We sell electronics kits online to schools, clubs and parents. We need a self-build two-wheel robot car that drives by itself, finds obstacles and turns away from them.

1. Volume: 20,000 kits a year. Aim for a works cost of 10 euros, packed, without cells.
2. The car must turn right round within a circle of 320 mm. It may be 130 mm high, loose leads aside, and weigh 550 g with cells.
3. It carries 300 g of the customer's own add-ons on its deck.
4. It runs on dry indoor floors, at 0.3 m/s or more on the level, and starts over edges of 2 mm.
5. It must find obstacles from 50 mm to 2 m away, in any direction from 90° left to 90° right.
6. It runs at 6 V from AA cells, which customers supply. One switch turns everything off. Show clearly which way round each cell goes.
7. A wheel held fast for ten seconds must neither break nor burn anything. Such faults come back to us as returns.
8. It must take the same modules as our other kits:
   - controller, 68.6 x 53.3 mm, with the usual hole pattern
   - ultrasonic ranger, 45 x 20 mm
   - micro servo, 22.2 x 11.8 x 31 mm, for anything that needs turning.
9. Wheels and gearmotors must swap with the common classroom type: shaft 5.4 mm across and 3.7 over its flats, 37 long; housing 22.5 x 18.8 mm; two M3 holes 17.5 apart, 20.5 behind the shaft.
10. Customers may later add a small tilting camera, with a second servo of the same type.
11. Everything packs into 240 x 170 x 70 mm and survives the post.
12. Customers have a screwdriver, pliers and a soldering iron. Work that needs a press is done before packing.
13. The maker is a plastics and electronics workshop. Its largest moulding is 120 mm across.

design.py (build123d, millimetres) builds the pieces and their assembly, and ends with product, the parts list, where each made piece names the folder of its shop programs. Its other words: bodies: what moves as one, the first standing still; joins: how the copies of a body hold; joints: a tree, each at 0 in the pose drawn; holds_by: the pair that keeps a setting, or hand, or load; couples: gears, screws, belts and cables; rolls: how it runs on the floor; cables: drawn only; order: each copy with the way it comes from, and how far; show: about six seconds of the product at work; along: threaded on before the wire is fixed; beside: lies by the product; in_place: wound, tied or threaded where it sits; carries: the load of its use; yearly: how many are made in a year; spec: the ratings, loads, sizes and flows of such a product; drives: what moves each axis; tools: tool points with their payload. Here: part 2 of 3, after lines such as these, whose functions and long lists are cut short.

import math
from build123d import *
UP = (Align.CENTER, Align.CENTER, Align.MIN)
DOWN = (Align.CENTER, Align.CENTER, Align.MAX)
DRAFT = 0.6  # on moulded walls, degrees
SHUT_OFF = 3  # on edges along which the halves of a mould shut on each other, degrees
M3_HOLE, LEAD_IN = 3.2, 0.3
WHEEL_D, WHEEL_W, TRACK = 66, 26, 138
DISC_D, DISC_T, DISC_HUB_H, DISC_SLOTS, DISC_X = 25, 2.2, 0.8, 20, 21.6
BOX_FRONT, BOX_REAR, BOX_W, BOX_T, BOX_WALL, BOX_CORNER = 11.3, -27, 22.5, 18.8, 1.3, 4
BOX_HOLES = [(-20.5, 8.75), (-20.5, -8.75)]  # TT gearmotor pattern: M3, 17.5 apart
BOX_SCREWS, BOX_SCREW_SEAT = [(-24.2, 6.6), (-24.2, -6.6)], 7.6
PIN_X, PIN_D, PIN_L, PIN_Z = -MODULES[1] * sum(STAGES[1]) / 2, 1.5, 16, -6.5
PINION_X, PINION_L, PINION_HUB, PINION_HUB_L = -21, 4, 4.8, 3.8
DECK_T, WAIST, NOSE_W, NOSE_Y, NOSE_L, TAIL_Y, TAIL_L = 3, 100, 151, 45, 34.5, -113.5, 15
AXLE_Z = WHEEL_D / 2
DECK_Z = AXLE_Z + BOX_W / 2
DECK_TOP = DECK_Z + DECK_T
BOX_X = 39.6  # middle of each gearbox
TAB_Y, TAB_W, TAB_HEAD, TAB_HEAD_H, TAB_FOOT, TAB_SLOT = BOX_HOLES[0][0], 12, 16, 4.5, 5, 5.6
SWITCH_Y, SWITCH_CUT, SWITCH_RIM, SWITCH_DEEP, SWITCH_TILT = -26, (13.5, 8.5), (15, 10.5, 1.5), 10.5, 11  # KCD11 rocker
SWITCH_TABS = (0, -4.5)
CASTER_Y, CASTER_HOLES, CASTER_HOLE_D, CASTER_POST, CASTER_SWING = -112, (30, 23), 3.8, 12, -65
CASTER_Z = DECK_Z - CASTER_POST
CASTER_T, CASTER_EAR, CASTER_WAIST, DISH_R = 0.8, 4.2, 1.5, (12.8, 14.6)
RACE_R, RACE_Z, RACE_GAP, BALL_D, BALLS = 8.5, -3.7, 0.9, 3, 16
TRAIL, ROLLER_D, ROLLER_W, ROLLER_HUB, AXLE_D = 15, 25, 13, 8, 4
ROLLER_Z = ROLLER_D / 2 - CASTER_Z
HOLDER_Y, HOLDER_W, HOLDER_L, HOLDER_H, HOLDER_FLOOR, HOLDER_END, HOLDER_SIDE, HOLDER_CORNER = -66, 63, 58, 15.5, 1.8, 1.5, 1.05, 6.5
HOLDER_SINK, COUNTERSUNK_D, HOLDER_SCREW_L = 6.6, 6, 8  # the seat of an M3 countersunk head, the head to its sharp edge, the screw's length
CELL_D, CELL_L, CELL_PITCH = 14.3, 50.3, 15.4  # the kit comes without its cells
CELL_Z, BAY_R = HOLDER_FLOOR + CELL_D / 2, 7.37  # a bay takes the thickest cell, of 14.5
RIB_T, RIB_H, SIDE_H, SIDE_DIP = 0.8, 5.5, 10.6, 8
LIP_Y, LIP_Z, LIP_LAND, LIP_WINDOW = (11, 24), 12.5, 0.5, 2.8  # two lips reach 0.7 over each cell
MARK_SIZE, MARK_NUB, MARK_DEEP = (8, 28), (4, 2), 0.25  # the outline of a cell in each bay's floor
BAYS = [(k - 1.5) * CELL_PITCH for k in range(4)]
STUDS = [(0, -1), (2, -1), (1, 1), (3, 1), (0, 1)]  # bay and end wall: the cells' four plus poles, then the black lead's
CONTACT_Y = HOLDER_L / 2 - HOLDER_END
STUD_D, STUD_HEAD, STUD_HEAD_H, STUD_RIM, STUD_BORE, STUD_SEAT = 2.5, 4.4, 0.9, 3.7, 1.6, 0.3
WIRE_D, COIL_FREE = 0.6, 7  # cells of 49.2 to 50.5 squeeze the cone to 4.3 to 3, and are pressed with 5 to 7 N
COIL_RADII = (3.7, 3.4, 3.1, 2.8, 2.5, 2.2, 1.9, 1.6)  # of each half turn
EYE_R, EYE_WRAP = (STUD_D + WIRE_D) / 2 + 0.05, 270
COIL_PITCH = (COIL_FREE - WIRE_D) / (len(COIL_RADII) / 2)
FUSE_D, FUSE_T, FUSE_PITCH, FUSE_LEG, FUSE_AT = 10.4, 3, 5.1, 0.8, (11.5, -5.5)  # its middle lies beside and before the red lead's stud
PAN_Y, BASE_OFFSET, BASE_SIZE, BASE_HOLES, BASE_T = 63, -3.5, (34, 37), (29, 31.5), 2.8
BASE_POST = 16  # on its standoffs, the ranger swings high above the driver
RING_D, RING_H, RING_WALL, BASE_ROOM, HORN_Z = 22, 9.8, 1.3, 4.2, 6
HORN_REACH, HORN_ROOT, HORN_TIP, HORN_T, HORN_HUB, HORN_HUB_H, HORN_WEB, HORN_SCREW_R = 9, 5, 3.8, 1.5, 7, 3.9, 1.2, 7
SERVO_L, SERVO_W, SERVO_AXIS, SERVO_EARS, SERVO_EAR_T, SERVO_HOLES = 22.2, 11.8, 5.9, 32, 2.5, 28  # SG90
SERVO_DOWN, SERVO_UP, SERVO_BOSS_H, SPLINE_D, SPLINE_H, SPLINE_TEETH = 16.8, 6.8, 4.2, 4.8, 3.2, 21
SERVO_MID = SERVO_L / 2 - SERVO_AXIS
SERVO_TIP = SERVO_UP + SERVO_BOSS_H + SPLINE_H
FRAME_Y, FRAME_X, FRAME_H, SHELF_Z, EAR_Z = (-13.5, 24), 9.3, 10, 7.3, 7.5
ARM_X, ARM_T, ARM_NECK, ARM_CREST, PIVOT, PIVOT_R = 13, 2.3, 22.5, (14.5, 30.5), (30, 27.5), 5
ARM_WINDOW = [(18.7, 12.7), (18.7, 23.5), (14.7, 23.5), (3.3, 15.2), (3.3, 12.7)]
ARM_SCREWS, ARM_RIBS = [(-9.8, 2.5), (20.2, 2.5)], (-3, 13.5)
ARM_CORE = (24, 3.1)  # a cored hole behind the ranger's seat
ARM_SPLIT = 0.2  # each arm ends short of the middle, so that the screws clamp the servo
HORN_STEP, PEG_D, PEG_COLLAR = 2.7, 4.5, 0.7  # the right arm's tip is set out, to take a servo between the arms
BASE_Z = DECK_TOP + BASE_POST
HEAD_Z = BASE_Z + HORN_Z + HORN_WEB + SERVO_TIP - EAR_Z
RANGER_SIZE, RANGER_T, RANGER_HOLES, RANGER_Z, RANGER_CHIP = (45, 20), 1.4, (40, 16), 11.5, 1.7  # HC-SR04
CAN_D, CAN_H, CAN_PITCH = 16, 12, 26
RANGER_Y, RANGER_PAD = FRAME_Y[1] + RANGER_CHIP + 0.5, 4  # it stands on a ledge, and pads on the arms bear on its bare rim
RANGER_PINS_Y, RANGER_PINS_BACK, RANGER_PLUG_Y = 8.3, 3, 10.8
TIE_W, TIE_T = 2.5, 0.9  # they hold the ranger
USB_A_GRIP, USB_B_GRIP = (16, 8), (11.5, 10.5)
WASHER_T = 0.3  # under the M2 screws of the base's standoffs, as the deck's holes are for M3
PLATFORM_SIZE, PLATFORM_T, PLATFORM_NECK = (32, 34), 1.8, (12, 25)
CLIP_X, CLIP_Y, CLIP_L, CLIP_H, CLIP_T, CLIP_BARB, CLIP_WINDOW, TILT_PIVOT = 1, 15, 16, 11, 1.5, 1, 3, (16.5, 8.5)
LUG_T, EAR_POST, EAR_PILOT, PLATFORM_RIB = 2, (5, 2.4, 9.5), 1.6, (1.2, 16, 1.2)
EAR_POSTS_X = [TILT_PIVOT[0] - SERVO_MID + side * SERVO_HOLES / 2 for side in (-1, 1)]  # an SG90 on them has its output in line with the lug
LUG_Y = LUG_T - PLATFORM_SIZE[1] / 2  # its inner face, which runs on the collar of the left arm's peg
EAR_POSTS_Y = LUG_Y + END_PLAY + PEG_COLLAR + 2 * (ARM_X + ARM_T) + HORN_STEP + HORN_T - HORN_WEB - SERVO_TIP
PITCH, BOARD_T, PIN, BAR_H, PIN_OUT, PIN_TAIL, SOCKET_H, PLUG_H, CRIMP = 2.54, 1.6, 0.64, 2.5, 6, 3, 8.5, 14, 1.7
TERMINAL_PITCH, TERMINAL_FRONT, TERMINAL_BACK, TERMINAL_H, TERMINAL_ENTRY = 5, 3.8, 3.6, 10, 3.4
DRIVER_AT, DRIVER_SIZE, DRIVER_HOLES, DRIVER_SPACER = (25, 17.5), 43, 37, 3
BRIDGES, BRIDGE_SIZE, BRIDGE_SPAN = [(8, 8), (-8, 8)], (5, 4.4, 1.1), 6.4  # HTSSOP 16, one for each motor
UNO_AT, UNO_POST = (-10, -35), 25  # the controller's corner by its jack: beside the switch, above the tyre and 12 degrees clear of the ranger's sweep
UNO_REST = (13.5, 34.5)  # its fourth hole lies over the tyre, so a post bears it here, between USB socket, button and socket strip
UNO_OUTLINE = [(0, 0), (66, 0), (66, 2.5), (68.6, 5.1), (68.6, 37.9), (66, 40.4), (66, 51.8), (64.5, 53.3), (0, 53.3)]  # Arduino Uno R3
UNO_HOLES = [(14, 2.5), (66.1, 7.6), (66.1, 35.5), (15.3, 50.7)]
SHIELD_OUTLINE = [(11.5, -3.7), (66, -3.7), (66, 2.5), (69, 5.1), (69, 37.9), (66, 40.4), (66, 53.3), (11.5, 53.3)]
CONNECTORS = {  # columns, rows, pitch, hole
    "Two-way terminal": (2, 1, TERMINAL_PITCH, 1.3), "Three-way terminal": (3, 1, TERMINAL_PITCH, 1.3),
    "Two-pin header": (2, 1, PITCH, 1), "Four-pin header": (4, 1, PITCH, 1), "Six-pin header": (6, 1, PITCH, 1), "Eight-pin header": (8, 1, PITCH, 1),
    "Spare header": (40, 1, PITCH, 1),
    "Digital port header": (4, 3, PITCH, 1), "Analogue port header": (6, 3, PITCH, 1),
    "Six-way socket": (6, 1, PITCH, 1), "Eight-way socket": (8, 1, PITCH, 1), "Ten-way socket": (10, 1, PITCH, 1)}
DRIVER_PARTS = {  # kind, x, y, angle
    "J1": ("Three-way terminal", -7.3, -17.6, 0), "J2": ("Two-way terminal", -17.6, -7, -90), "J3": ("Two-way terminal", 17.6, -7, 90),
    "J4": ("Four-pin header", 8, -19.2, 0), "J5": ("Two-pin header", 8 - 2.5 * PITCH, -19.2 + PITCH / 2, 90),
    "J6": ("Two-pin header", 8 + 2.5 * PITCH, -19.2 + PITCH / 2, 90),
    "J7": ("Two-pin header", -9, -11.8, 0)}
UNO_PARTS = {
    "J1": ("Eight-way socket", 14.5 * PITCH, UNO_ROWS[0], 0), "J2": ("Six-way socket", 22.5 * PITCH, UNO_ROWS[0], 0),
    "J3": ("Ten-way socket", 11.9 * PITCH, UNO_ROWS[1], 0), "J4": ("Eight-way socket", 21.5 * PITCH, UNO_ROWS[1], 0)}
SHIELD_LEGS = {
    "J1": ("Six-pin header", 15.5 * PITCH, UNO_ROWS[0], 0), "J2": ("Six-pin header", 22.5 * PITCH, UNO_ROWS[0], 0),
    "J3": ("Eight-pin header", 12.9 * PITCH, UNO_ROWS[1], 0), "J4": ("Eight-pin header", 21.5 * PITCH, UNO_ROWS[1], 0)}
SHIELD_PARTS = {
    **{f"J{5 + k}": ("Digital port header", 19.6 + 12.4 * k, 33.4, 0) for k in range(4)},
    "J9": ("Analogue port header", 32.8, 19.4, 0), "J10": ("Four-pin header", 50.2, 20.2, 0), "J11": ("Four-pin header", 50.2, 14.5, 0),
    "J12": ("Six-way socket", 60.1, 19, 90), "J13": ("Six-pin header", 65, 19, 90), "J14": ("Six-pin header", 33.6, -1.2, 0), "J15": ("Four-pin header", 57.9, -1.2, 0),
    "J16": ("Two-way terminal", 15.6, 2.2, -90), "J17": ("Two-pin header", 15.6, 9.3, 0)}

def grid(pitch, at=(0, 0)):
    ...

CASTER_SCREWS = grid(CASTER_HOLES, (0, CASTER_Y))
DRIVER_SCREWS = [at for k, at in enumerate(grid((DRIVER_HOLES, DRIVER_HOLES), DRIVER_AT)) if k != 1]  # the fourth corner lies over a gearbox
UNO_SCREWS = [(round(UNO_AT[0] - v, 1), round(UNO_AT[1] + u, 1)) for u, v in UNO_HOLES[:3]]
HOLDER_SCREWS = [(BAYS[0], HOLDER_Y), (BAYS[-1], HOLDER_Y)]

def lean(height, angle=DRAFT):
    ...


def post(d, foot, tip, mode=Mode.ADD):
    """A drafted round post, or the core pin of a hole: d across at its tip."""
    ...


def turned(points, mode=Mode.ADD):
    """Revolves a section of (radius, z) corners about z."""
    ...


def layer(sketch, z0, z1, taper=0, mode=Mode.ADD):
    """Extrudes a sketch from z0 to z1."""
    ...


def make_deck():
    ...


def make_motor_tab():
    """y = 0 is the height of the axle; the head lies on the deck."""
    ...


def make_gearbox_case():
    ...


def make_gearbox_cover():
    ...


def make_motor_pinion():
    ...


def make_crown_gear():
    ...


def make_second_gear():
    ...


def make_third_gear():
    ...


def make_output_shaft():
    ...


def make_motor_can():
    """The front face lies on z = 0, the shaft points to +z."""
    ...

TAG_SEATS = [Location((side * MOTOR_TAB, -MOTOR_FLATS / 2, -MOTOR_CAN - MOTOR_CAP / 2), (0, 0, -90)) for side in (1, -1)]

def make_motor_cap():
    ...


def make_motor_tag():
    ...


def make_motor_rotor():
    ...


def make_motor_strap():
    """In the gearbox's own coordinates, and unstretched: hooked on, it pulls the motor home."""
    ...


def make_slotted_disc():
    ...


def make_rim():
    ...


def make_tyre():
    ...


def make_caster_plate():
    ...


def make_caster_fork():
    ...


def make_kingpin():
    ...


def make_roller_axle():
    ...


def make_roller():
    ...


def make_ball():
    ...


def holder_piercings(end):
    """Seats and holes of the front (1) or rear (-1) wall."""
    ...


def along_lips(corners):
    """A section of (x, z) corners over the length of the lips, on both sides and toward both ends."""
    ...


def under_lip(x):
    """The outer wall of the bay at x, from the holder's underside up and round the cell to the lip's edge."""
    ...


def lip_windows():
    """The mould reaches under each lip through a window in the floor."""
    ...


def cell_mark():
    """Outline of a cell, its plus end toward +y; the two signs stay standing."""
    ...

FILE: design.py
def make_holder_tray():
    w, inner, y, top = HOLDER_W / 2, HOLDER_W / 2 - HOLDER_SIDE, CONTACT_Y, LIP_Z + LIP_LAND
    with BuildSketch(Plane.XZ) as end_wall:
        Polygon((-w, 0), (w, 0), (w - lean(HOLDER_H), HOLDER_H), (lean(HOLDER_H) - w, HOLDER_H), align=None)
        fillet(end_wall.vertices().group_by(Axis.Y)[-1], HOLDER_CORNER)
    side_tip, rib_tip = (under_lip(x)[-1][0] for x in (BAYS[3], BAYS[2]))
    foot, head = RIB_T / 2, RIB_T / 2 - lean(top - HOLDER_FLOOR)
    lips = [along_lips([(side_tip, HOLDER_FLOOR), (w, HOLDER_FLOOR), (w, top + 0.4), (side_tip + 0.4, top + 0.4), (side_tip + 0.01, top), (side_tip, LIP_Z)]),
            along_lips([(rib_tip, HOLDER_FLOOR), (CELL_PITCH + foot, HOLDER_FLOOR), (CELL_PITCH + head, top), (CELL_PITCH, top + 0.4), (rib_tip + 0.01, top), (rib_tip, LIP_Z)]),
            along_lips([(0, HOLDER_FLOOR), (foot, HOLDER_FLOOR), (head, top), (0, top)])]  # the middle rib rises opposite the inner lips
    windows, mark = lip_windows(), cell_mark()
    with BuildPart() as tray:
        extrude(end_wall.sketch, HOLDER_L / 2, both=True)
        with BuildSketch(Plane.XY.offset(HOLDER_FLOOR)):
            Rectangle(2 * inner - 0.1, 2 * (y - lean(CELL_D / 2)))
        extrude(amount=HOLDER_H, taper=-DRAFT, mode=Mode.SUBTRACT)
        with BuildSketch(Plane.YZ):  # the side walls end below the corners, and dip for the fingers
            Polygon((-y - 0.1, HOLDER_H), (-y, SIDE_H), (-LIP_Y[0], SIDE_H), (2 - LIP_Y[0], SIDE_DIP), (LIP_Y[0] - 2, SIDE_DIP), (LIP_Y[0], SIDE_H), (y, SIDE_H),
                (y + 0.1, HOLDER_H), align=None)
        extrude(amount=w, both=True, mode=Mode.SUBTRACT)
        with BuildSketch(Plane.XZ):
            with Locations((0, HOLDER_FLOOR)), GridLocations(CELL_PITCH, 0, 3, 1):
                Trapezoid(RIB_T, RIB_H, 90 - DRAFT, align=(Align.CENTER, Align.MIN))
        extrude(amount=y + 0.3, both=True)
        with BuildSketch(Plane.XY.offset(HOLDER_FLOOR)):  # where no link crosses them, the ribs run up the end walls
            with Locations((0, -y), (CELL_PITCH, y), (-CELL_PITCH, y)):
                Rectangle(RIB_T, 2.4)
        extrude(amount=top - HOLDER_FLOOR, taper=DRAFT)
        with Locations((0, y - lean(CELL_D / 2), HOLDER_FLOOR + 3)):  # the front link crosses the middle rib
            Box(1.4, 2, 3, align=(Align.CENTER, Align.MAX, Align.MIN), mode=Mode.SUBTRACT)
        add(lips)
        extrude(end_wall.sketch, HOLDER_L / 2, both=True, mode=Mode.INTERSECT)
        add(windows, mode=Mode.SUBTRACT)
        for bay, end in STUDS[:4]:
            layer(mark.moved(Location((BAYS[bay], 0), 90 - 90 * end)), HOLDER_FLOOR - MARK_DEEP, HOLDER_FLOOR, mode=Mode.SUBTRACT)
        with Locations(*[(x, 0, HOLDER_FLOOR) for x, _ in HOLDER_SCREWS]):
            CounterSinkHole(1.7, HOLDER_SINK / 2, HOLDER_FLOOR, 90)
        for end in (1, -1):
            add(holder_piercings(end), mode=Mode.SUBTRACT)
    return tray.part


def contact_path(link):
    """The wire's run on the wall, z into the holder: (bend degrees, radius, pitch), or a straight length. It starts in an eye round the stud."""
    eye, coils = [(EYE_WRAP / 2, EYE_R, 0)] * 2, [(180, r, COIL_PITCH) for r in COIL_RADII]
    if link:
        return [*eye, math.sqrt(CELL_PITCH ** 2 - (COIL_RADII[0] - EYE_R) ** 2), *coils]
    return [*eye, (180, (EYE_R + COIL_RADII[0]) / 2, 0), *coils]


def contact_start(link):
    """Where the wire starts, and its heading in degrees."""
    heading = -EYE_WRAP - (math.degrees(math.asin((COIL_RADII[0] - EYE_R) / CELL_PITCH)) if link else 0)
    return Vector(0, -EYE_R, WIRE_D / 2).rotate(Axis.Z, heading), heading


def contact_wire(link):
    """Drawn as it is wound, at its free height; the cell squeezes the cone."""
    here, heading = contact_start(link)
    tangent = Vector(1, 0).rotate(Axis.Z, heading)
    end_face = Plane(here, z_dir=tangent)
    with BuildLine() as path:
        for move in contact_path(link):
            if isinstance(move, tuple):
                angle, r, pitch = move
                centre = here + Vector(0, r).rotate(Axis.Z, heading)
                for part in (angle / 2, angle):
                    run = TangentArc(here, centre + Vector(0, -r, pitch * part / 360).rotate(Axis.Z, heading + part), tangent=tangent)
                    here, tangent = run @ 1, run % 1
                heading += angle
            else:
                here = Line(here, here + tangent * move) @ 1
    with BuildPart() as wire:
        with BuildSketch(end_face):
            Circle(WIRE_D / 2)
        sweep(path=path.wire())
    return wire.part


def make_link_spring():
    return contact_wire(True)


def make_end_spring():
    return contact_wire(False)


def stud_section():
    """z = 0 is the inner face of the wall; the cupped head clamps the wire's eye."""
    top = WIRE_D + STUD_HEAD_H
    return [(0, top - 0.6), (STUD_BORE / 2, top - 0.6), (1.2, top), (1.7, top), (STUD_HEAD / 2, WIRE_D + 0.4), (STUD_HEAD / 2, WIRE_D), (STUD_D / 2, WIRE_D)]


def stud_hollow():
    return [(STUD_BORE / 2, 0), (0, 0.2)]


def make_contact_stud():
    seat = STUD_SEAT - HOLDER_END
    with BuildPart() as stud:
        turned([*stud_section(), (STUD_D / 2, seat), (STUD_RIM / 2, seat), (STUD_RIM / 2, seat - 0.25), (1.4, seat - 0.5), (1.05, seat - 0.5),
            (STUD_BORE / 2, seat - 0.2), *stud_hollow()])
    return stud.part


def make_lead_eye():
    with BuildPart() as eye:  # under the red lead's stud, in place of a spring's eye
        Cylinder(STUD_HEAD / 2, WIRE_D, align=UP)
        Cylinder(STUD_D / 2 + 0.05, WIRE_D, align=UP, mode=Mode.SUBTRACT)
    return eye.part


def make_fuse():
    """In the coordinates of its stud, to which the upper leg is soldered. A tripped fuse is hot, so it stands clear of the tray."""
    (x, z), t, end = FUSE_AT, FUSE_LEG, STUD_SEAT - HOLDER_END - 0.5
    run = end - z - t / 2
    with BuildPart() as fuse:
        with Locations((x, -FUSE_PITCH / 2, z)):
            Cylinder(FUSE_D / 2, FUSE_T)
        with BuildSketch(Plane.XZ):
            Polygon((-1.4, end), (2, end), (2 + run, z + t / 2), (x, z + t / 2), (x, z - t / 2), (1.6 + run, z - t / 2), (1.6, end - t), (-1.4, end - t), align=None)
        extrude(amount=t / 2, both=True)
        with Locations((0.5, -FUSE_PITCH, z)):  # the red lead's leg, over its hole in the deck
            Box(x - 0.5, t, t, align=(Align.MIN, Align.CENTER, Align.CENTER))
    return fuse.part


def make_cell():
    with BuildPart() as cell:
        Cylinder(CELL_D / 2, CELL_L - 1.2, align=UP)
        chamfer(cell.edges().filter_by(GeomType.CIRCLE), 0.45)
        Cylinder(2.55, CELL_L, align=UP)
    return cell.part


def make_switch_housing():
    """The rim seats on z = 0; the rocker tips about y."""
    long, wide = SWITCH_CUT
    with BuildPart() as housing:
        Box(*SWITCH_RIM, align=UP)
        fillet(housing.edges().filter_by(Axis.Z), 1)
        chamfer(housing.faces().sort_by(Axis.Z)[-1].edges(), 0.5)
        Box(long - 0.3, wide - 0.3, SWITCH_DEEP, align=DOWN)
        with BuildSketch(Plane.XZ):  # snap wedges
            Polygon((long / 2 - 0.2, -DECK_T - 0.05), (long / 2 + 0.4, -DECK_T - 0.1), (long / 2 - 0.2, -7.5), align=None)
            mirror(about=Plane.YZ)
        extrude(amount=1.9, both=True)
        with Locations((0, 0, -4)):
            Box(long - 2.3, wide - 1.7, 10, align=UP, mode=Mode.SUBTRACT)
        with Locations(Location((0, 0, SWITCH_RIM[2] / 2), (90, 0, 0))):
            Cylinder(0.65, wide - 0.8, mode=Mode.SUBTRACT)
        with Locations(*[(x, 0, -SWITCH_DEEP) for x in SWITCH_TABS]):
            Box(0.8, 2.8, 6, align=DOWN)
    return housing.part


def make_switch_rocker():
    r = SWITCH_CUT[0] / 2 - 1.3
    rise = r * math.tan(math.radians(SWITCH_TILT))
    with BuildPart() as rocker:
        with BuildSketch(Plane.XZ):
            Circle(r)
            Polygon((0, 1.1), (-r, 1.1 + rise), (-r, -2), (r, -2), (r, 1.1 + rise), align=None, mode=Mode.INTERSECT)
        extrude(amount=SWITCH_CUT[1] / 2 - 1, both=True)
        Cylinder(0.6, SWITCH_CUT[1] - 0.9, rotation=(90, 0, 0))
    return rocker.part


# ---------------------------------------------------------------- pan head

def horn_outline(grow, reach):
    with BuildSketch() as cross:
        with PolarLocations(0, 4):
            Polygon((0, -HORN_ROOT / 2 - grow), (reach, -HORN_TIP / 2 - grow), (reach, HORN_TIP / 2 + grow), (0, HORN_ROOT / 2 + grow), align=None)
        fillet([v for v in cross.vertices() if math.hypot(v.X, v.Y) < HORN_ROOT], 2.2 - grow)
        fillet([v for v in cross.vertices() if math.hypot(v.X, v.Y) > reach], 1.2)
    return cross.sketch


def make_pan_base():
    bore = RING_D - 2 * RING_WALL
    with BuildPart() as base:
        with BuildSketch():
            with Locations((0, BASE_OFFSET)):
                RectangleRounded(*BASE_SIZE, 2.5)
        extrude(amount=BASE_T, taper=DRAFT)
        fillet(base.edges().group_by(Axis.Z)[-1], 0.5)
        post(RING_D, BASE_T, RING_H)
        fillet(base.edges(Select.LAST).group_by(Axis.Z)[0], 1)
        fillet(base.edges().group_by(Axis.Z)[-1], 0.5)
        post(bore, 0, BASE_ROOM, Mode.SUBTRACT)  # cored, round the bosses for the horn's screws
        with PolarLocations(HORN_SCREW_R, 4):
            post(3.4, BASE_ROOM, 0.8)
        post(bore, RING_H, HORN_Z + HORN_T, Mode.SUBTRACT)
        layer(horn_outline(0.15, HORN_REACH + 0.3), HORN_Z, HORN_Z + HORN_T, mode=Mode.SUBTRACT)  # SG90 cross horn, trimmed
        Cylinder(2.75, 2 * RING_H, mode=Mode.SUBTRACT)
        with PolarLocations(HORN_SCREW_R, 4):
            Cylinder(0.6, 2 * RING_H, mode=Mode.SUBTRACT)
        with Locations(*[(x, y, BASE_T) for x, y in grid(BASE_HOLES, (0, BASE_OFFSET))]):
            CounterSinkHole(1.1, 1.5, BASE_T, 90)
    return base.part


def arm_section():
    """Frame, shelf and arm, seen from the front: (x, z)."""
    out = ARM_X + ARM_T
    return [(ARM_SPLIT, -1), (FRAME_X, -1), (FRAME_X, SHELF_Z - lean(ARM_X - FRAME_X, SHUT_OFF)), (ARM_X - 0.3, SHELF_Z), (out, FRAME_H + 0.6), (out, 40), (ARM_X, 40), (ARM_X, FRAME_H + 1),
        (ARM_X - 1, FRAME_H), (ARM_SPLIT, FRAME_H - lean(ARM_X))]


def servo_pocket():
    """Half of the SG90's body and ears."""
    with BuildPart() as pocket:
        with BuildSketch(Plane.YZ.offset(SERVO_W / 2)):
            with Locations((SERVO_MID, FRAME_H / 2)):
                Rectangle(SERVO_L + 0.3, FRAME_H + 2)
            with Locations((SERVO_MID, EAR_Z - SERVO_EAR_T / 2)):
                Rectangle(SERVO_EARS + 0.3, SERVO_EAR_T + 0.2)
        extrude(amount=-SERVO_W / 2, taper=-DRAFT)
    return pocket.part


def bracket_arm():
    """What both arms share, drawn as the right one. It is drafted from its outer face toward the middle."""
    rear, front = FRAME_Y
    y, z = PIVOT
    low, high, face = RANGER_Z - RANGER_SIZE[1] / 2, RANGER_Z + RANGER_SIZE[1] / 2, RANGER_Y + RANGER_T
    lost = lean(ARM_X + ARM_T - FRAME_X)  # to the draft, where the ledge and the lower pad begin
    seat = [(face, 0), (face, low + lost), (RANGER_Y + lost, low + lost), (RANGER_Y + lost, low + RANGER_PAD), (front, low + RANGER_PAD + 0.5), (front, high - RANGER_PAD - 1.5),
            (RANGER_Y, high - RANGER_PAD - 1), (RANGER_Y, high - 1), (front, high - 0.5)]
    with BuildPart() as arm:
        with BuildSketch(Plane.YZ) as side:
            with BuildLine():
                Polyline((y, z + PIVOT_R), ARM_CREST, (rear, FRAME_H + 0.8), (rear, 0), *seat, (front, ARM_NECK), (y, z - PIVOT_R))
                ThreePointArc((y, z - PIVOT_R), (y + PIVOT_R, z), (y, z + PIVOT_R))
            make_face()
            fillet([v for v in side.vertices() if v.X < front - 1], 1.2)
        extrude(amount=ARM_X + ARM_T, taper=DRAFT)
        mirror(about=Plane.YZ.offset((ARM_X + ARM_T) / 2), mode=Mode.REPLACE)
        with BuildSketch(Plane.XZ):
            Polygon(*arm_section(), align=None)
        extrude(amount=50, both=True, mode=Mode.INTERSECT)
        with BuildSketch(Plane.YZ.offset(ARM_X)) as window:
            Polygon(*ARM_WINDOW, align=None)
            fillet(window.vertices(), 0.8)
        extrude(amount=ARM_T, mode=Mode.SUBTRACT)
        for rib in ARM_RIBS:
            with BuildSketch(Plane.XZ.offset(-rib)):
                Polygon((FRAME_X - 0.5, SHELF_Z - 3), (FRAME_X + 2.8, SHELF_Z + 0.3), (FRAME_X - 0.5, SHELF_Z + 0.3), align=None)
            extrude(amount=0.6, both=True)
        add(servo_pocket(), mode=Mode.SUBTRACT)
        with Locations(Plane.YZ), Locations(ARM_CORE):
            post(1.8, 0, FRAME_X - 2.5, Mode.SUBTRACT)
    return arm.part


def teardrop(r, tail_r):
    """Outline of a single-arm horn, pointing back from the pivot."""
    with BuildSketch() as drop:
        with BuildLine():
            Polyline((0, r), (-13.5, tail_r))
            ThreePointArc((-13.5, tail_r), (-13.5 - tail_r, 0), (-13.5, -tail_r))
            Polyline((-13.5, -tail_r), (0, -r))
            ThreePointArc((0, -r), (r, 0), (0, r))
        make_face()
    return drop.sketch


ARM_TIP = Plane((ARM_X + ARM_T, *PIVOT), (0, 1, 0), (1, 0, 0))


def tilt_servo_room():
    """Inside the right arm's tip: room for the gear boss of a tilt servo, and the hollow behind the horn's pocket."""
    with BuildPart() as room:
        with BuildSketch(ARM_TIP):
            Circle(9.1)
            Rectangle(20, 10, align=(Align.CENTER, Align.MAX), mode=Mode.SUBTRACT)
            Circle(SERVO_W / 2 + 0.3)
            add(teardrop(2, 1.5))
        extrude(amount=-ARM_T - 1, taper=-DRAFT)
    return room.part


def make_right_arm():
    face, room = ARM_TIP.offset(HORN_STEP), tilt_servo_room()
    with BuildPart() as arm:
        add(bracket_arm())
        add(room, mode=Mode.SUBTRACT)
        extrude(ARM_TIP * teardrop(PIVOT_R, 3), HORN_STEP + 1.8, dir=(1, 0, 0), taper=DRAFT)
        extrude(face * teardrop(PIVOT_R - 1.1, 2.05), 1.8, dir=(1, 0, 0), taper=-DRAFT, mode=Mode.SUBTRACT)  # pocket for the tilt servo's horn
        with Locations(face):
            post(HORN_HUB + 0.1, 0, -HORN_STEP, Mode.SUBTRACT)
            with Locations((-7, 0), (-11, 0)):
                Cylinder(0.8, HORN_STEP, align=DOWN, mode=Mode.SUBTRACT)
        with Locations(Plane.YZ), Locations(*ARM_SCREWS):
            post(1.5, 0, FRAME_X - 1.5, Mode.SUBTRACT)
    return arm.part


def make_left_arm():
    with BuildPart() as arm:
        add(bracket_arm())
        with Locations(Plane.YZ):
            with Locations(PIVOT):  # pivot for the tilt platform
                post(7, ARM_X + ARM_T, ARM_X + ARM_T + PEG_COLLAR)
                post(PEG_D, ARM_X + ARM_T, ARM_X + ARM_T + 3.2)
                post(1.8, ARM_X, ARM_X + ARM_T + 1.8, Mode.SUBTRACT)
            with Locations(*ARM_SCREWS):
                post(2.1, 0, FRAME_X, Mode.SUBTRACT)
        mirror(about=Plane.YZ, mode=Mode.REPLACE)
    return arm.part


def platform_lug_hole():
    with BuildPart() as pin:
        with Locations(Plane((TILT_PIVOT[0], LUG_Y + 0.1, TILT_PIVOT[1]), z_dir=(0, -1, 0))):
            post(PEG_D + 0.2, 40, 0)
    return pin.part


def platform_post_hole():
    with BuildPart() as pin:
        with Locations(Plane((EAR_POSTS_X[0], EAR_POSTS_Y - EAR_POST[1] - 0.1, TILT_PIVOT[1]), z_dir=(0, 1, 0))):
            post(EAR_PILOT, 40, 0)
    return pin.part


def make_tilt_platform():
    """The camera's clips hang below the plate, the tilt servo's posts stand on it."""
    long, wide = PLATFORM_SIZE
    with BuildPart() as platform:
        with BuildSketch() as plan:
            Rectangle(long, wide)
            fillet(plan.vertices().group_by(Axis.X)[0], 7)
            with Locations((long / 2, 0)):
                RectangleRounded(2 * PLATFORM_NECK[0], PLATFORM_NECK[1], 1.5)
            with Locations((CLIP_X, 0)), GridLocations(0, 2 * (CLIP_Y - CLIP_T) - CLIP_WINDOW, 1, 2):  # windows over the barbs
                Rectangle(CLIP_L, CLIP_WINDOW, mode=Mode.SUBTRACT)
        extrude(amount=PLATFORM_T)
        for side in (1, -1):
            inner = CLIP_Y - CLIP_T
            with BuildPart(mode=Mode.PRIVATE) as clip:
                with BuildSketch(Plane.YZ):
                    Polygon(*[(side * y, z) for y, z in [(inner, 0), (inner - 0.1, 2 - CLIP_H), (inner - CLIP_BARB, 2 - CLIP_H),
                        (inner - CLIP_BARB, 1.5 - CLIP_H), (inner + 0.3, -CLIP_H), (CLIP_Y - 0.15, -CLIP_H), (CLIP_Y, 0)]], align=None)
                extrude(amount=long, both=True)
                with BuildSketch():
                    with Locations((CLIP_X, 0)):
                        Rectangle(CLIP_L, 2 * wide)
                extrude(amount=-CLIP_H, taper=SHUT_OFF, mode=Mode.INTERSECT)  # the mould shuts along the clip's ends, so they lean
            add(clip.part)
        with BuildSketch():  # the camera's stop
            with Locations((1.8 - long / 2, 0)):
                Rectangle(*PLATFORM_RIB[:2])
        extrude(amount=-PLATFORM_RIB[2], taper=DRAFT)
        x, z = TILT_PIVOT
        with BuildPart(mode=Mode.PRIVATE) as lug:
            with BuildSketch(Plane.XZ):
                Polygon((x - 13, 0), (x + 4.15, 0), (x + 4, z), (x - 2.8, z + 2.85), (x - 13, PLATFORM_T), align=None)
                with Locations(TILT_PIVOT):
                    Circle(4)
            extrude(amount=wide, both=True)
            with BuildSketch():
                with Locations((x, LUG_Y - LUG_T / 2)):
                    Rectangle(long, LUG_T)
            extrude(amount=z + 4, taper=DRAFT, mode=Mode.INTERSECT)
        add(lug.part)
        with BuildSketch(Plane.XY.offset(PLATFORM_T)):  # posts for the servo's ears, the second one forked
            with Locations(*[(at, EAR_POSTS_Y - EAR_POST[1] / 2) for at in EAR_POSTS_X]):
                Rectangle(*EAR_POST[:2])
        extrude(amount=EAR_POST[2], taper=DRAFT)
        with BuildSketch(Plane.XY.offset(z - EAR_PILOT / 2)):
            with Locations((EAR_POSTS_X[1], EAR_POSTS_Y)):
                Rectangle(EAR_PILOT, 3 * EAR_POST[1])
        extrude(amount=z, taper=-DRAFT, mode=Mode.SUBTRACT)
        with BuildPart(mode=Mode.PRIVATE) as gusset:
            with BuildSketch(Plane.YZ.offset(EAR_POSTS_X[0])):
                with Locations((EAR_POSTS_Y - EAR_POST[1] + 0.5, PLATFORM_T)):
                    Polygon((0, 0), (0, 5.5), (-6.5, 0), align=None)
            extrude(amount=1, both=True)
            with BuildSketch(Plane.XY.offset(PLATFORM_T)):
                with Locations((EAR_POSTS_X[0], 0)):
                    Rectangle(1.4, wide)
            extrude(amount=z, taper=DRAFT, mode=Mode.INTERSECT)
        add(gusset.part)
        add([platform_lug_hole(), platform_post_hole()], mode=Mode.SUBTRACT)
    return platform.part


def make_servo_case():
    """The ears' underside lies on z = 0, the output is the z axis, the case runs on to +y."""
    with BuildPart() as case:
        with Locations((0, SERVO_MID, -SERVO_DOWN)):
            Box(SERVO_W, SERVO_L, SERVO_DOWN + SERVO_UP, align=UP)
        fillet(case.edges().filter_by(Axis.Z), 0.7)
        for z in (-1.6, 4 - SERVO_DOWN):  # seams between top, middle and floor
            with BuildSketch(Plane.XY.offset(z)):
                with Locations((0, SERVO_MID)):
                    Rectangle(SERVO_W + 1, SERVO_L + 1)
                    RectangleRounded(SERVO_W - 0.4, SERVO_L - 0.4, 0.5, mode=Mode.SUBTRACT)
            extrude(amount=0.25, mode=Mode.SUBTRACT)
        with BuildSketch():
            with Locations((0, SERVO_MID)):
                RectangleRounded(SERVO_W, SERVO_EARS, 0.9)
                with GridLocations(0, SERVO_HOLES, 1, 2):
                    Circle(1, mode=Mode.SUBTRACT)
                with GridLocations(0, SERVO_EARS, 1, 2):
                    Rectangle(1.1, 4, mode=Mode.SUBTRACT)
        extrude(amount=SERVO_EAR_T)
        with BuildSketch(Plane.XY.offset(SERVO_UP)):
            Circle(SERVO_W / 2 - 0.15)
            with Locations((0, 6)):
                Circle(2.8)
        extrude(amount=SERVO_BOSS_H)
        chamfer(case.faces().sort_by(Axis.Z)[-1].edges(), 0.3)
        with Locations((0, 0, SERVO_UP + SERVO_BOSS_H)):
            Hole(SPLINE_D / 2 + 0.05, 4)
        with Locations(*[(x, y, -SERVO_DOWN) for x, y in grid((SERVO_W - 3, SERVO_L - 3), (0, SERVO_MID))]):
            Cylinder(1.05, 0.8, align=UP, mode=Mode.SUBTRACT)  # the four case screws
        with Locations((0, -SERVO_AXIS, 2.5 - SERVO_DOWN)):
            Box(4, 3, 1.6, mode=Mode.SUBTRACT)  # where the lead comes out
    return case.part


def spline(grow):
    with BuildSketch() as teeth:
        Polygon(*[Vector(SPLINE_D / 2 + grow - 0.2 * (k % 2), 0).rotate(Axis.Z, 180 * k / SPLINE_TEETH) for k in range(2 * SPLINE_TEETH)], align=None)
    return teeth.sketch

def make_servo_output():
    collar = SERVO_UP + SERVO_BOSS_H
    with BuildPart() as output:
        with Locations((0, 0, collar)):
            Cylinder(SPLINE_D / 2, 3.95, align=DOWN)
        layer(spline(0), collar, SERVO_TIP)
        with Locations((0, 0, SERVO_TIP)):
            Hole(0.8, 5)
    return output.part


def make_servo_horn():
    with BuildPart() as horn:
        layer(horn_outline(0, HORN_REACH), 0, HORN_T)
        Cylinder(HORN_HUB / 2, HORN_HUB_H, align=UP)
        layer(spline(0.01), HORN_WEB, HORN_HUB_H, mode=Mode.SUBTRACT)
        Cylinder(1.1, HORN_HUB_H, align=UP, mode=Mode.SUBTRACT)
        with PolarLocations(HORN_SCREW_R, 4), Locations((0, 0), (-2.2, 0)):
            Cylinder(0.55, HORN_T, align=UP, mode=Mode.SUBTRACT)
        with PolarLocations(HORN_SCREW_R, 2):  # opened for the screws
            Cylinder(0.8, HORN_T, align=UP, mode=Mode.SUBTRACT)
    return horn.part


def make_ranger_board():
    """The ranger lies on its back on z = 0, its header toward +y."""
    with BuildPart() as board:
        with BuildSketch():
            Rectangle(*RANGER_SIZE)
            with Locations(*grid(RANGER_HOLES)):
                Circle(1, mode=Mode.SUBTRACT)
            with Locations((0, RANGER_PINS_Y)), GridLocations(PITCH, 0, 4, 1):
                Circle(0.5, mode=Mode.SUBTRACT)
        extrude(amount=RANGER_T)
    return board.part


def make_ranger_chip():
    with BuildPart() as chip:
        Box(3.9, 8.7, RANGER_CHIP, align=DOWN)
        chamfer(chip.edges().group_by(Axis.Z)[0], 0.25)
        with GridLocations(0, 1.27, 1, 7):
            Box(6, 0.4, 0.7, align=DOWN)
    return chip.part


def make_ranger_can():
    r = CAN_D / 2
    with BuildPart() as can:
        turned([(0, 0), (r, 0), (r, CAN_H), (r - 1.6, CAN_H), (r - 1.6, CAN_H - 0.4), (r - 0.4, CAN_H - 0.4), (r - 0.4, 2), (0, 2)])
        fillet(can.faces().sort_by(Axis.Z)[-1].outer_wire().edges(), 0.6)
        turned([(0, 2), (4, 2), (4, 4), (0.8, 4), (3.5, 6.5), (3.3, 6.7), (0, 4.6)])  # piezo disc and its cone
    return can.part


def make_ranger_mesh():
    r = CAN_D / 2 - 0.4
    with BuildPart() as mesh:
        with BuildSketch():
            Circle(r)
            with Locations(*[at for at in GridLocations(1.2, 1.2, 11, 11) if at.position.length < r - 1.7]):
                Rectangle(0.7, 0.7, mode=Mode.SUBTRACT)
        extrude(amount=-0.3)
        turned([(r - 0.8, -0.3), (r, -0.3), (r, 2.4 - CAN_H), (r - 0.8, 2.4 - CAN_H)])  # black liner
    return mesh.part


def make_ranger_crystal():
    with BuildPart() as crystal:
        with BuildSketch():
            SlotOverall(10, 3.6)
        extrude(amount=3.4)
        fillet(crystal.edges().group_by(Axis.Z)[-1], 0.5)
    return crystal.part


def make_ranger_pins():
    """Angled header: through the board, then out over its edge."""
    with BuildPart() as pins:
        with Locations((0, RANGER_PINS_Y, RANGER_T + 0.8)), GridLocations(PITCH, 0, 4, 1):
            Box(PIN, PIN, RANGER_T + 0.8 + RANGER_PINS_BACK + PIN / 2, align=DOWN)
        with Locations((0, RANGER_PINS_Y, -RANGER_PINS_BACK)), GridLocations(PITCH, 0, 4, 1):
            Box(PIN, RANGER_PLUG_Y + PIN_OUT - RANGER_PINS_Y, PIN, align=(Align.CENTER, Align.MIN, Align.CENTER))
    return pins.part


def make_ranger_pin_bar():
    with BuildPart() as bar:
        with Locations((0, RANGER_PINS_Y, 0)):
            Box(4 * PITCH, PITCH, BAR_H, align=DOWN)
        add(make_ranger_pins(), mode=Mode.SUBTRACT)
    return bar.part


def cable_tie(side):
    """Up the ranger's face, back through the arm's window, and home under the frame: corners, each with the way that the strap's width lies."""
    t = TIE_T / 2
    face, top, foot = RANGER_Y + RANGER_T + t, RANGER_Z + RANGER_SIZE[1] / 2 + t, -t
    across, along, upright = (1, 0, 0), (0, 1, 0), (0, 0, 1)
    post_y, out = ARM_WINDOW[0][0] - TIE_W / 2 - 0.3, ARM_X + ARM_T + t
    corners = [((6.6, face, foot), across), *[((x, face, RANGER_Z + z), across) for x, z in ((6.6, -7), (3.7, -2.5), (3.7, 2.5), (6.7, 7.5))],
               ((6.7, face, top), across), ((6.7, RANGER_Y - t, top), across), ((7.6, 21, 18.5), (1, 0.5, 0)), ((10.5, post_y, ARM_WINDOW[0][1] + t + 0.6), (0.3, 1, 0)),
               ((ARM_X - 0.5, post_y, ARM_WINDOW[0][1] + t), along), ((out, post_y, ARM_WINDOW[0][1] + t), along), ((out, post_y, FRAME_H + 0.3), along),
               ((FRAME_X + 0.5, post_y + 0.8, foot), along), ((7.6, 20, foot), (1, 1, 0)), ((6.6, 23, foot), across)]
    points = [Vector(side * x, y, z) for (x, y, z), _ in corners]
    sections = []
    for k, (_, (wx, wy, wz)) in enumerate(corners):
        before, after = (points[k] - points[k - 1]).normalized(), (points[(k + 1) % len(points)] - points[k]).normalized()
        wide = Vector(side * wx, wy, wz).normalized()
        n1, n2 = wide.cross(before).normalized(), wide.cross(after).normalized()
        thick = (n1 + n2) / (1 + n1.dot(n2))
        sections.append(Face(Wire.make_polygon([points[k] + wide * (i * TIE_W / 2) + thick * (j * t) for i, j in ((1, 1), (1, -1), (-1, -1), (-1, 1))])))
    with BuildPart() as tie:
        loft([*sections[-1:], *sections[:-1]], ruled=True)
        with Locations((side * 7.2, 21.4, 0)):
            Box(4.4, 4.6, 3.2, align=DOWN)  # ratchet head
    return tie.part


def make_right_cable_tie():
    return cable_tie(1)


def make_left_cable_tie():
    return cable_tie(-1)


# ---------------------------------------------------------------- boards

def pin_grid(kind):
    """Pins of a connector about its middle: column by column from -x, each from +y."""
    columns, rows, pitch, _ = CONNECTORS[kind]
    return [((i - (columns - 1) / 2) * pitch, ((rows - 1) / 2 - j) * pitch) for i in range(columns) for j in range(rows)]


def pin_places(part):
    kind, x, y, angle = part
    return [Vector(x, y) + Vector(*at).rotate(Axis.Z, angle) for at in pin_grid(kind)]


def bare_board(outline, screws, parts):
    with BuildPart() as board:
        with BuildSketch():
            Polygon(*outline, align=None)
            with Locations(*screws):
                Circle(M3_HOLE / 2, mode=Mode.SUBTRACT)
            for hole in (1, 1.3):
                if places := [at for part in parts.values() if CONNECTORS[part[0]][3] == hole for at in pin_places(part)]:
                    with Locations(*places):
                        Circle(hole / 2, mode=Mode.SUBTRACT)
        extrude(amount=BOARD_T, dir=(0, 0, 1))
    return board.part


def driver_outline():
    half = DRIVER_SIZE / 2
    return [(-half, -half), (half, -half), (half, half), (-half, half)]


def make_driver_board():
    return bare_board(driver_outline(), grid((DRIVER_HOLES, DRIVER_HOLES)), DRIVER_PARTS)


def make_controller_board():
    return bare_board(UNO_OUTLINE, UNO_HOLES, UNO_PARTS)


def make_shield_board():
    return bare_board(SHIELD_OUTLINE, UNO_HOLES[1:], {**SHIELD_LEGS, **SHIELD_PARTS})


def make_bridge_chip():
    """Its pad is soldered to the board's copper, which cools it."""
    with BuildPart() as chip:
        Box(*BRIDGE_SIZE, align=UP)
        chamfer(chip.edges().group_by(Axis.Z)[-1], 0.2)
        with GridLocations(0.65, 0, 8, 1):
            Box(0.25, BRIDGE_SPAN, 0.5, align=UP)
    return chip.part


def header_pins(kind):
    with BuildPart() as pins:
        with Locations(*[(x, y, -PIN_TAIL) for x, y in pin_grid(kind)]):
            Box(PIN, PIN, PIN_TAIL + BAR_H + PIN_OUT, align=UP)
    return pins.part


def header_bar(kind):
    columns, rows = CONNECTORS[kind][:2]
    with BuildPart() as bar:
        with BuildSketch():
            Rectangle(columns * PITCH - 0.04, rows * PITCH - 0.04)
            with GridLocations(PITCH, rows * PITCH, columns + 1, 2):  # where the strip snaps
                Rectangle(0.6, 0.6, 45, mode=Mode.SUBTRACT)
            with Locations(*pin_grid(kind)):
                Rectangle(PIN - 0.02, PIN - 0.02, mode=Mode.SUBTRACT)
        extrude(amount=BAR_H)
    return bar.part


def socket_strip(kind):
    with BuildPart() as strip:
        Box(CONNECTORS[kind][0] * PITCH, BAR_H, SOCKET_H, align=UP)
        with Locations(*pin_grid(kind)):
            Box(PIN, 0.4, PIN_TAIL, align=DOWN)
            with Locations((0, 0, SOCKET_H)):
                Box(PIN - 0.02, PIN - 0.02, PIN_OUT + 0.5, align=DOWN, mode=Mode.SUBTRACT)
                Box(1.4, 1.4, 0.8, align=DOWN, mode=Mode.SUBTRACT)
    return strip.part


def terminal_housing(kind):
    """The wires enter from -y."""
    front, back = -TERMINAL_FRONT, TERMINAL_BACK
    with BuildPart() as housing:
        with BuildSketch(Plane.YZ):
            Polygon((front, 0), (back, 0), (back, 6.4), (back - 1, TERMINAL_H), (front + 1.2, TERMINAL_H), (front, 6.4), align=None)
        extrude(amount=CONNECTORS[kind][0] * TERMINAL_PITCH / 2, both=True)
        with Locations(*pin_grid(kind)):
            with Locations((0, front, 1.2)):
                Box(3.8, TERMINAL_FRONT + 2.4, 4.6, align=(Align.CENTER, Align.MIN, Align.MIN), mode=Mode.SUBTRACT)
            with Locations((0, 0, 5.8)):
                Cylinder(1.85, TERMINAL_H, align=UP, mode=Mode.SUBTRACT)
            Cylinder(0.5, 4, mode=Mode.SUBTRACT)
    return housing.part


def terminal_clamps(kind):
    with BuildPart() as clamps:
        with Locations(*pin_grid(kind)):
            with Locations((0, -0.3, 1.2)):
                Box(3.8, 5.4, 4.6, align=UP)
            with Locations((0, -0.8, TERMINAL_ENTRY)):
                Box(3, 5.4, 3, mode=Mode.SUBTRACT)
            with Locations((0, 0, 5.8)):
                Cylinder(1.7, 3.2, align=UP)  # screw
            with Locations((0, 0, 9)):
                Box(4, 0.6, 1.6, mode=Mode.SUBTRACT)
            with Locations((0, 0, 1.2)):
                Cylinder(0.5, PIN_TAIL + 1.2, align=DOWN)
    return clamps.part


def plug(ways, high=PLUG_H):
    """Housing of crimped contacts for square pins of 0.64 at 2.54 pitch."""
    with BuildPart() as housing:
        Box(ways * PITCH - 0.1, PITCH - 0.1, high, align=UP)
        with GridLocations(PITCH, 0, ways, 1):
            Box(PIN - 0.02, PIN - 0.02, min(PIN_OUT + 0.5, high), align=UP, mode=Mode.SUBTRACT)
            if high == PLUG_H:
                with Locations((0, 0, high)):
                    Box(CRIMP, CRIMP, 2, align=DOWN, mode=Mode.SUBTRACT)
                with Locations((0, -PITCH / 2, 7.5)):
                    Box(1.4, 0.9, 2.6, mode=Mode.SUBTRACT)  # window of the contact's latch
    return housing.part


def make_jumper_plug():
    return plug(1)


def make_servo_plug():
    blank = plug(3)
    with BuildPart() as housing:
        add(blank)
        with Locations((0, 0, 1)), GridLocations(PITCH, 0, 3, 1):
            Box(CRIMP, CRIMP, PLUG_H, align=UP, mode=Mode.SUBTRACT)
    return housing.part


def make_servo_contact():
    with BuildPart() as contact:
        with Locations((0, 0, 1)):
            Box(CRIMP, CRIMP, PLUG_H - 2, align=UP)
        Box(PIN - 0.02, PIN - 0.02, PIN_OUT + 0.5, align=UP, mode=Mode.SUBTRACT)
    return contact.part


def make_jumper_cap():
    return plug(2, PIN_OUT + 0.2)


def usb_grip(wide, high):
    """The mouth looks to -y."""
    with BuildPart() as grip:
        with BuildSketch():
            Polygon((-wide / 2, 0), (wide / 2, 0), (wide / 2, 19), (4, 25), (-4, 25), (-wide / 2, 19), align=None)
        extrude(amount=high / 2, both=True)
        fillet(grip.edges().filter_by(lambda e: e.center().Y > 1 and abs(e.center().Z) > 1), 1.2)
        with Locations((0, 9.5, high / 2), (0, 9.5, -high / 2)):
            Box(wide - 5, 13, 0.6, mode=Mode.SUBTRACT)  # thumb pads
        with Locations(Plane.XZ.offset(-25)):
            Cylinder(2.8, 9, align=DOWN)
            with Locations(*[(0, 0, -1 - 2.6 * k) for k in range(3)]):
                Cylinder(3.5, 1.6, align=DOWN)  # ribs of the bend relief
    return grip.part


def make_usb_a_grip():
    return usb_grip(*USB_A_GRIP)


def make_usb_b_grip():
    return usb_grip(*USB_B_GRIP)


def make_usb_a_shell():
    with BuildPart() as shell:  # USB 2.0 type A
        with BuildSketch(Plane.XZ):
            RectangleRounded(12, 4.5, 0.5)
        extrude(amount=12)
        with Locations((0, -12, 0.9)):
            Box(11.3, 18, 2, mode=Mode.SUBTRACT)
        with Locations((3, -6.5, 2.25), (-3, -6.5, 2.25)):
            Box(2.5, 2, 1, mode=Mode.SUBTRACT)
    return shell.part


def make_usb_b_shell():
    with BuildPart() as shell:  # USB 2.0 type B
        with BuildSketch(Plane.XZ) as mouth:
            Rectangle(8, 7.3)
            chamfer(mouth.vertices().group_by(Axis.Y)[-1], 1.4)
        extrude(amount=12)
        with Locations((0, -12, 0)):
            Box(5.7, 17, 3.3, mode=Mode.SUBTRACT)
    return shell.part


# ---------------------------------------------------------------- fasteners

def cross_recess(d, top):
    for angle in (0, 90):
        with BuildSketch(Plane.XZ.rotated((0, 0, angle))) as blade:
            Polygon((-0.52 * d, top), (-0.15 * d, top - 0.5 * d), (0.15 * d, top - 0.5 * d), (0.52 * d, top), align=None)
        extrude(blade.sketch, 0.11 * d, both=True, mode=Mode.SUBTRACT)


def pan_screw(d, length, tapping=False):
    """ISO 7045 pan head; a tapping screw has a point."""
    head, high = (1.9 * d, 0.83 * d) if tapping else {2: (4, 1.6), 3: (5.6, 2.4)}[d]
    tip = (0.1 * d, 0.8 * d) if tapping else (0.38 * d, 0.12 * d)
    with BuildPart() as screw:
        turned([(0, -length), (tip[0], -length), (d / 2, tip[1] - length), (d / 2, 0), (head / 2, 0), (head / 2, high), (0, high)])
        fillet(screw.edges().group_by(Axis.Z)[-1], 0.52 * high)
        cross_recess(d, high)
    return screw.part


def make_holder_screw():
    with BuildPart() as screw:  # ISO 7046 M3
        turned([(0, -HOLDER_SCREW_L), (1.15, -HOLDER_SCREW_L), (1.5, 0.35 - HOLDER_SCREW_L), (1.5, -1.5), (2.8, -0.2), (2.8, 0), (0, 0)])
        cross_recess(3, 0)
    return screw.part


def hexagon(flats, length, thread):
    with BuildPart() as part:
        Cylinder(0.59 * flats, length, align=UP)
        chamfer(part.edges().filter_by(GeomType.CIRCLE), 0.08 * flats)
        with BuildSketch():
            RegularPolygon(flats / 2, 6, major_radius=False)
        extrude(amount=length, mode=Mode.INTERSECT)
        Cylinder(thread / 2, length, align=UP, mode=Mode.SUBTRACT)
    return part.part


def ring(outside, bore, high):
    with BuildPart() as part:
        Cylinder(outside / 2, high, align=UP)
        Cylinder(bore / 2, high, align=UP, mode=Mode.SUBTRACT)
    return part.part


def make_spacer():
    return ring(5.6, M3_HOLE, DRIVER_SPACER)


def make_controller_rest():
    with BuildPart() as rest:
        turned([(0, 0), (4, 0), (4, 1.5), (2.2, 2.5), (2, UNO_POST), (0, UNO_POST)])
    return rest.part


def make_base_washer():
    return ring(5, 2.2, WASHER_T)  # ISO 7089 M2


def make_gear_pin():
    with BuildPart() as pin:
        Cylinder(PIN_D / 2, PIN_L, align=UP)
        chamfer(pin.edges().filter_by(GeomType.CIRCLE), 0.15)
    return pin.part


# ---------------------------------------------------------------- places

SIDES = (1, -1)  # right, left


def across(x, y, z, side):
    """Its z lies along the axle toward that side, its x toward the nose."""
    return Plane((x, y, z), (0, 1, 0), (side, 0, 0)).location


def on_wall(bay, end):
    return HOLDER * Plane((BAYS[bay], end * CONTACT_Y, CELL_Z), (1, 0, 0), (0, -end, 0)).location


def seat(board, part):
    return board * Location((part[1], part[2], BOARD_T), (0, 0, part[3]))


def on_pin(board, part, pin):
    """Where a plug stands on that pin of a header."""
    return seat(board, part) * Pos(*pin_grid(part[0])[pin], BAR_H)


FLIP = Rot(180, 0, 0)
GEARBOXES = [across(side * BOX_X, 0, AXLE_Z, side) for side in SIDES]
MOTORS = [box * Plane((BOX_REAR, 0, 0), (0, 1, 0), (1, 0, 0)).location for box in GEARBOXES]
TAGS = [motor * place for motor in MOTORS for place in TAG_SEATS]
WHEELS = [across(side * TRACK / 2, 0, AXLE_Z, side) for side in SIDES]
CASTER = Pos(0, CASTER_Y, CASTER_Z)
FORK = CASTER * Rot(0, 0, CASTER_SWING)
ROLLER = FORK * Location((0, -TRAIL, ROLLER_Z), (0, 90, 0))
HOLDER = Pos(0, HOLDER_Y, DECK_TOP)
SWITCH = Location((0, SWITCH_Y, DECK_TOP), (0, 0, 90))
BASE, HEAD = Pos(0, PAN_Y, BASE_Z), Pos(0, PAN_Y, HEAD_Z)
SERVO = HEAD * Location((0, 0, EAR_Z), (0, 180, 0))
RANGER = HEAD * Plane((0, RANGER_Y, RANGER_Z), (-1, 0, 0), (0, 1, 0)).location
DRIVER = Pos(*DRIVER_AT, DECK_TOP + DRIVER_SPACER)
UNO = Location((*UNO_AT, DECK_TOP + UNO_POST), (0, 0, 90))
SHIELD = UNO * Pos(0, 0, BOARD_T + SOCKET_H + BAR_H)
FITTED = [*[(part[0], "Driver board-1", seat(DRIVER, part), 1) for part in DRIVER_PARTS.values()],  # kind, board, place, side of the board
          *[(part[0], "Controller board-1", seat(UNO, part), 1) for part in UNO_PARTS.values()],
          *[(kind, "Shield board-1", SHIELD * Pos(x, y) * FLIP, -1) for kind, x, y, _ in SHIELD_LEGS.values()],
          *[(part[0], "Shield board-1", seat(SHIELD, part), 1) for part in SHIELD_PARTS.values()]]
DRIVER_PLUGS = [on_pin(DRIVER, DRIVER_PARTS["J4"], k) for k in range(4)]  # inputs 1 to 4
PORT_PLUGS = [on_pin(SHIELD, SHIELD_PARTS["J7"], 3 * k + 2) for k in range(4)]  # digital 7 to 4
RANGER_PLUGS = [RANGER * Location(((1.5 - k) * PITCH, RANGER_PLUG_Y, -RANGER_PINS_BACK), (-90, 0, 0)) for k in range(4)]  # supply, trigger, echo, ground
ANALOGUE_PLUGS = [on_pin(SHIELD, SHIELD_PARTS["J9"], k) for k in (4, 5, 8, 6)]  # supply, analogue 1, analogue 2, ground
SERVO_PLUG = on_pin(SHIELD, SHIELD_PARTS["J6"], 4) * Rot(0, 0, 90)  # digital 10
# The shield's cap is parked on one pin, which parts the servo's rail from the 5 V rail; the 5 V lead takes the other pin
JUMPER_CAPS = [*[seat(DRIVER, DRIVER_PARTS[ref]) for ref in ("J5", "J6", "J7")], seat(SHIELD, SHIELD_PARTS["J17"]) * Pos(-PITCH, 0)]
LOGIC_PLUG = on_pin(SHIELD, SHIELD_PARTS["J17"], 1)
PLATFORM = Location((122, -28, CLIP_H), (0, 0, 165))
USB_A, USB_B = Location((54, -147, USB_A_GRIP[1] / 2), (0, 0, -4)), Location((34, -145, USB_B_GRIP[1] / 2), (0, 0, -4))
SPARE_STRIP = Location((-70, -92, 1.62), (0, 0, -76)) * Rot(98.8, 0, 0)


def fitted(kind, build):
    piece = build(kind)
    return [place * piece for k, _, place, _ in FITTED if k == kind]


if __name__ == "__main__":
    tab, case, cover, strap, gear_pin = make_motor_tab(), make_gearbox_case(), make_gearbox_cover(), make_motor_strap(), make_gear_pin()
    pinion, crown, second, third, shaft = make_motor_pinion(), make_crown_gear(), make_second_gear(), make_third_gear(), make_output_shaft()
    can, cap, tag, rotor = make_motor_can(), make_motor_cap(), make_motor_tag(), make_motor_rotor()
    rim, tyre, disc, ball, washer = make_rim(), make_tyre(), make_slotted_disc(), make_ball(), make_base_washer()
    link, stud, cell, spacer, contact, bridge = make_link_spring(), make_contact_stud(), make_cell(), make_spacer(), make_servo_contact(), make_bridge_chip()
    transducer, mesh, chip, jumper_plug, jumper_cap = make_ranger_can(), make_ranger_mesh(), make_ranger_chip(), make_jumper_plug(), make_jumper_cap()
    m3x6, m3x8, m3x12, m3x30, m2x8, countersunk = pan_screw(3, 6), pan_screw(3, 8), pan_screw(3, 12), pan_screw(3, 30), pan_screw(2, 8), make_holder_screw()
    case_screw, arm_screw, horn_screw = pan_screw(1.7, 14, True), pan_screw(2, 16, True), pan_screw(1.5, 6, True)
    m3_nut, base_post, caster_post, uno_post = hexagon(5.5, 2.4, 3), hexagon(4, BASE_POST, 2), hexagon(4.7, CASTER_POST, 3), hexagon(4.7, UNO_POST, 3)
    assembly = Compound(children=[
        Pos(0, 0, DECK_Z) * make_deck(),  # Deck-1
        *[across(side * BOX_X + k * (BOX_T + DECK_T) / 2 - DECK_T / 2, TAB_Y, AXLE_Z, 1) * tab for side in SIDES for k in (side, -side)],  # Motor tab
        *[box * FLIP * case for box in GEARBOXES],  # Gearbox case
        *[box * cover for box in GEARBOXES],  # Gearbox cover
        *[box * Pos(x, y, BOX_SCREW_SEAT) * case_screw for box in GEARBOXES for x, y in BOX_SCREWS],  # Gearbox screw
        *[box * Pos(PIN_X, 0, PIN_Z) * gear_pin for box in GEARBOXES],  # Gear pin
        *[box * Pos(PIN_X, 0) * crown for box in GEARBOXES],  # Crown gear
        *[box * second for box in GEARBOXES],  # Second gear
        *[box * Pos(PIN_X, 0) * third for box in GEARBOXES],  # Third gear
        *[box * shaft for box in GEARBOXES],  # Output shaft
        *[motor * can for motor in MOTORS],  # Motor can
        *[motor * cap for motor in MOTORS],  # Motor end cap
        *[place * tag for place in TAGS],  # Motor tag
        *[motor * rotor for motor in MOTORS],  # Motor rotor
        *[motor * Location((0, 0, PINION_X - BOX_REAR), (0, 0, -90)) * pinion for motor in MOTORS],  # Motor pinion
        *[box * strap for box in GEARBOXES],  # Motor strap
        *[box * Pos(x, y, BOX_T / 2 + DECK_T) * m3x30 for box in GEARBOXES for x, y in BOX_HOLES],  # Motor screw
        *[box * Pos(x, y, -BOX_T / 2 - DECK_T) * FLIP * m3_nut for box in GEARBOXES for x, y in BOX_HOLES],  # Motor nut
        *[across(side * DISC_X, 0, AXLE_Z, side) * disc for side in SIDES],  # Slotted disc
        *[wheel * rim for wheel in WHEELS],  # Rim
        *[wheel * tyre for wheel in WHEELS],  # Tyre
        CASTER * make_caster_plate(),  # Caster plate-1
        FORK * make_caster_fork(),  # Caster fork-1
        *[FORK * Pos(0, 0, RACE_Z) * place * ball for place in PolarLocations(RACE_R, BALLS)],  # Caster ball
        CASTER * make_kingpin(),  # Kingpin-1
        ROLLER * make_roller_axle(),  # Roller axle-1
        ROLLER * make_roller(),  # Roller-1
        *[Pos(x, y, CASTER_Z) * caster_post for x, y in CASTER_SCREWS],  # Caster standoff
        *[Pos(x, y, CASTER_Z - CASTER_T) * FLIP * m3x6 for x, y in CASTER_SCREWS],  # Caster screw
        *[Pos(x, y, DECK_TOP) * m3x8 for x, y in CASTER_SCREWS],  # Deck screw
        HOLDER * make_holder_tray(),  # Holder tray-1
        *[on_wall(*at) * link for at in STUDS[:3]],  # Link spring
        on_wall(*STUDS[4]) * make_end_spring(),  # End spring-1
        *[on_wall(*at) * stud for at in STUDS],  # Contact stud
        on_wall(*STUDS[3]) * make_lead_eye(),  # Lead eye-1
        on_wall(*STUDS[3]) * make_fuse(),  # Fuse-1
        *[on_wall(*at) * Pos(0, 0, WIRE_D + STUD_HEAD_H + CELL_L) * FLIP * cell for at in STUDS[:4]],  # Cell
        *[Pos(x, y, DECK_TOP + HOLDER_FLOOR - (HOLDER_SINK - COUNTERSUNK_D) / 2) * countersunk for x, y in HOLDER_SCREWS],  # Holder screw
        *[Pos(x, y, DECK_Z) * FLIP * m3_nut for x, y in HOLDER_SCREWS],  # Holder nut
        SWITCH * make_switch_housing(),  # Switch housing-1
        SWITCH * Location((0, 0, SWITCH_RIM[2] / 2), (0, -SWITCH_TILT, 0)) * make_switch_rocker(),  # Switch rocker-1
        DRIVER * make_driver_board(),  # Driver board-1
        *[DRIVER * Pos(x, y, BOARD_T) * bridge for x, y in BRIDGES],  # Bridge chip
        *[Pos(x, y, DECK_TOP) * spacer for x, y in DRIVER_SCREWS],  # Driver spacer
        *[Pos(x, y, DECK_TOP + DRIVER_SPACER + BOARD_T) * m3x12 for x, y in DRIVER_SCREWS],  # Driver screw
        *[Pos(x, y, DECK_Z) * FLIP * m3_nut for x, y in DRIVER_SCREWS],  # Driver nut
        UNO * make_controller_board(),  # Controller board-1
        *[Pos(x, y, DECK_TOP) * uno_post for x, y in UNO_SCREWS],  # Controller standoff
        *[Pos(x, y, DECK_TOP + UNO_POST + BOARD_T) * m3x8 for x, y in UNO_SCREWS],  # Controller screw
        *[Pos(x, y, DECK_Z) * FLIP * m3x8 for x, y in UNO_SCREWS],  # Standoff screw
        UNO * Pos(*UNO_REST, -UNO_POST) * make_controller_rest(),  # Controller rest-1
        SHIELD * make_shield_board(),  # Shield board-1
        *fitted("Two-way terminal", terminal_housing),  # Two-way terminal housing
        *fitted("Two-way terminal", terminal_clamps),  # Two-way terminal clamps
        *fitted("Three-way terminal", terminal_housing),  # Three-way terminal housing
        *fitted("Three-way terminal", terminal_clamps),  # Three-way terminal clamps
        *fitted("Two-pin header", header_bar),  # Two-pin header bar
        *fitted("Two-pin header", header_pins),  # Two-pin header pins
        *fitted("Four-pin header", header_bar),  # Four-pin header bar
        *fitted("Four-pin header", header_pins),  # Four-pin header pins
        *fitted("Six-pin header", header_bar),  # Six-pin header bar
        *fitted("Six-pin header", header_pins),  # Six-pin header pins
        *fitted("Eight-pin header", header_bar),  # Eight-pin header bar
        *fitted("Eight-pin header", header_pins),  # Eight-pin header pins
        *fitted("Digital port header", header_bar),  # Digital port header bar
        *fitted("Digital port header", header_pins),  # Digital port header pins
        *fitted("Analogue port header", header_bar),  # Analogue port header bar
        *fitted("Analogue port header", header_pins),  # Analogue port header pins
        *fitted("Six-way socket", socket_strip),  # Six-way socket
        *fitted("Eight-way socket", socket_strip),  # Eight-way socket
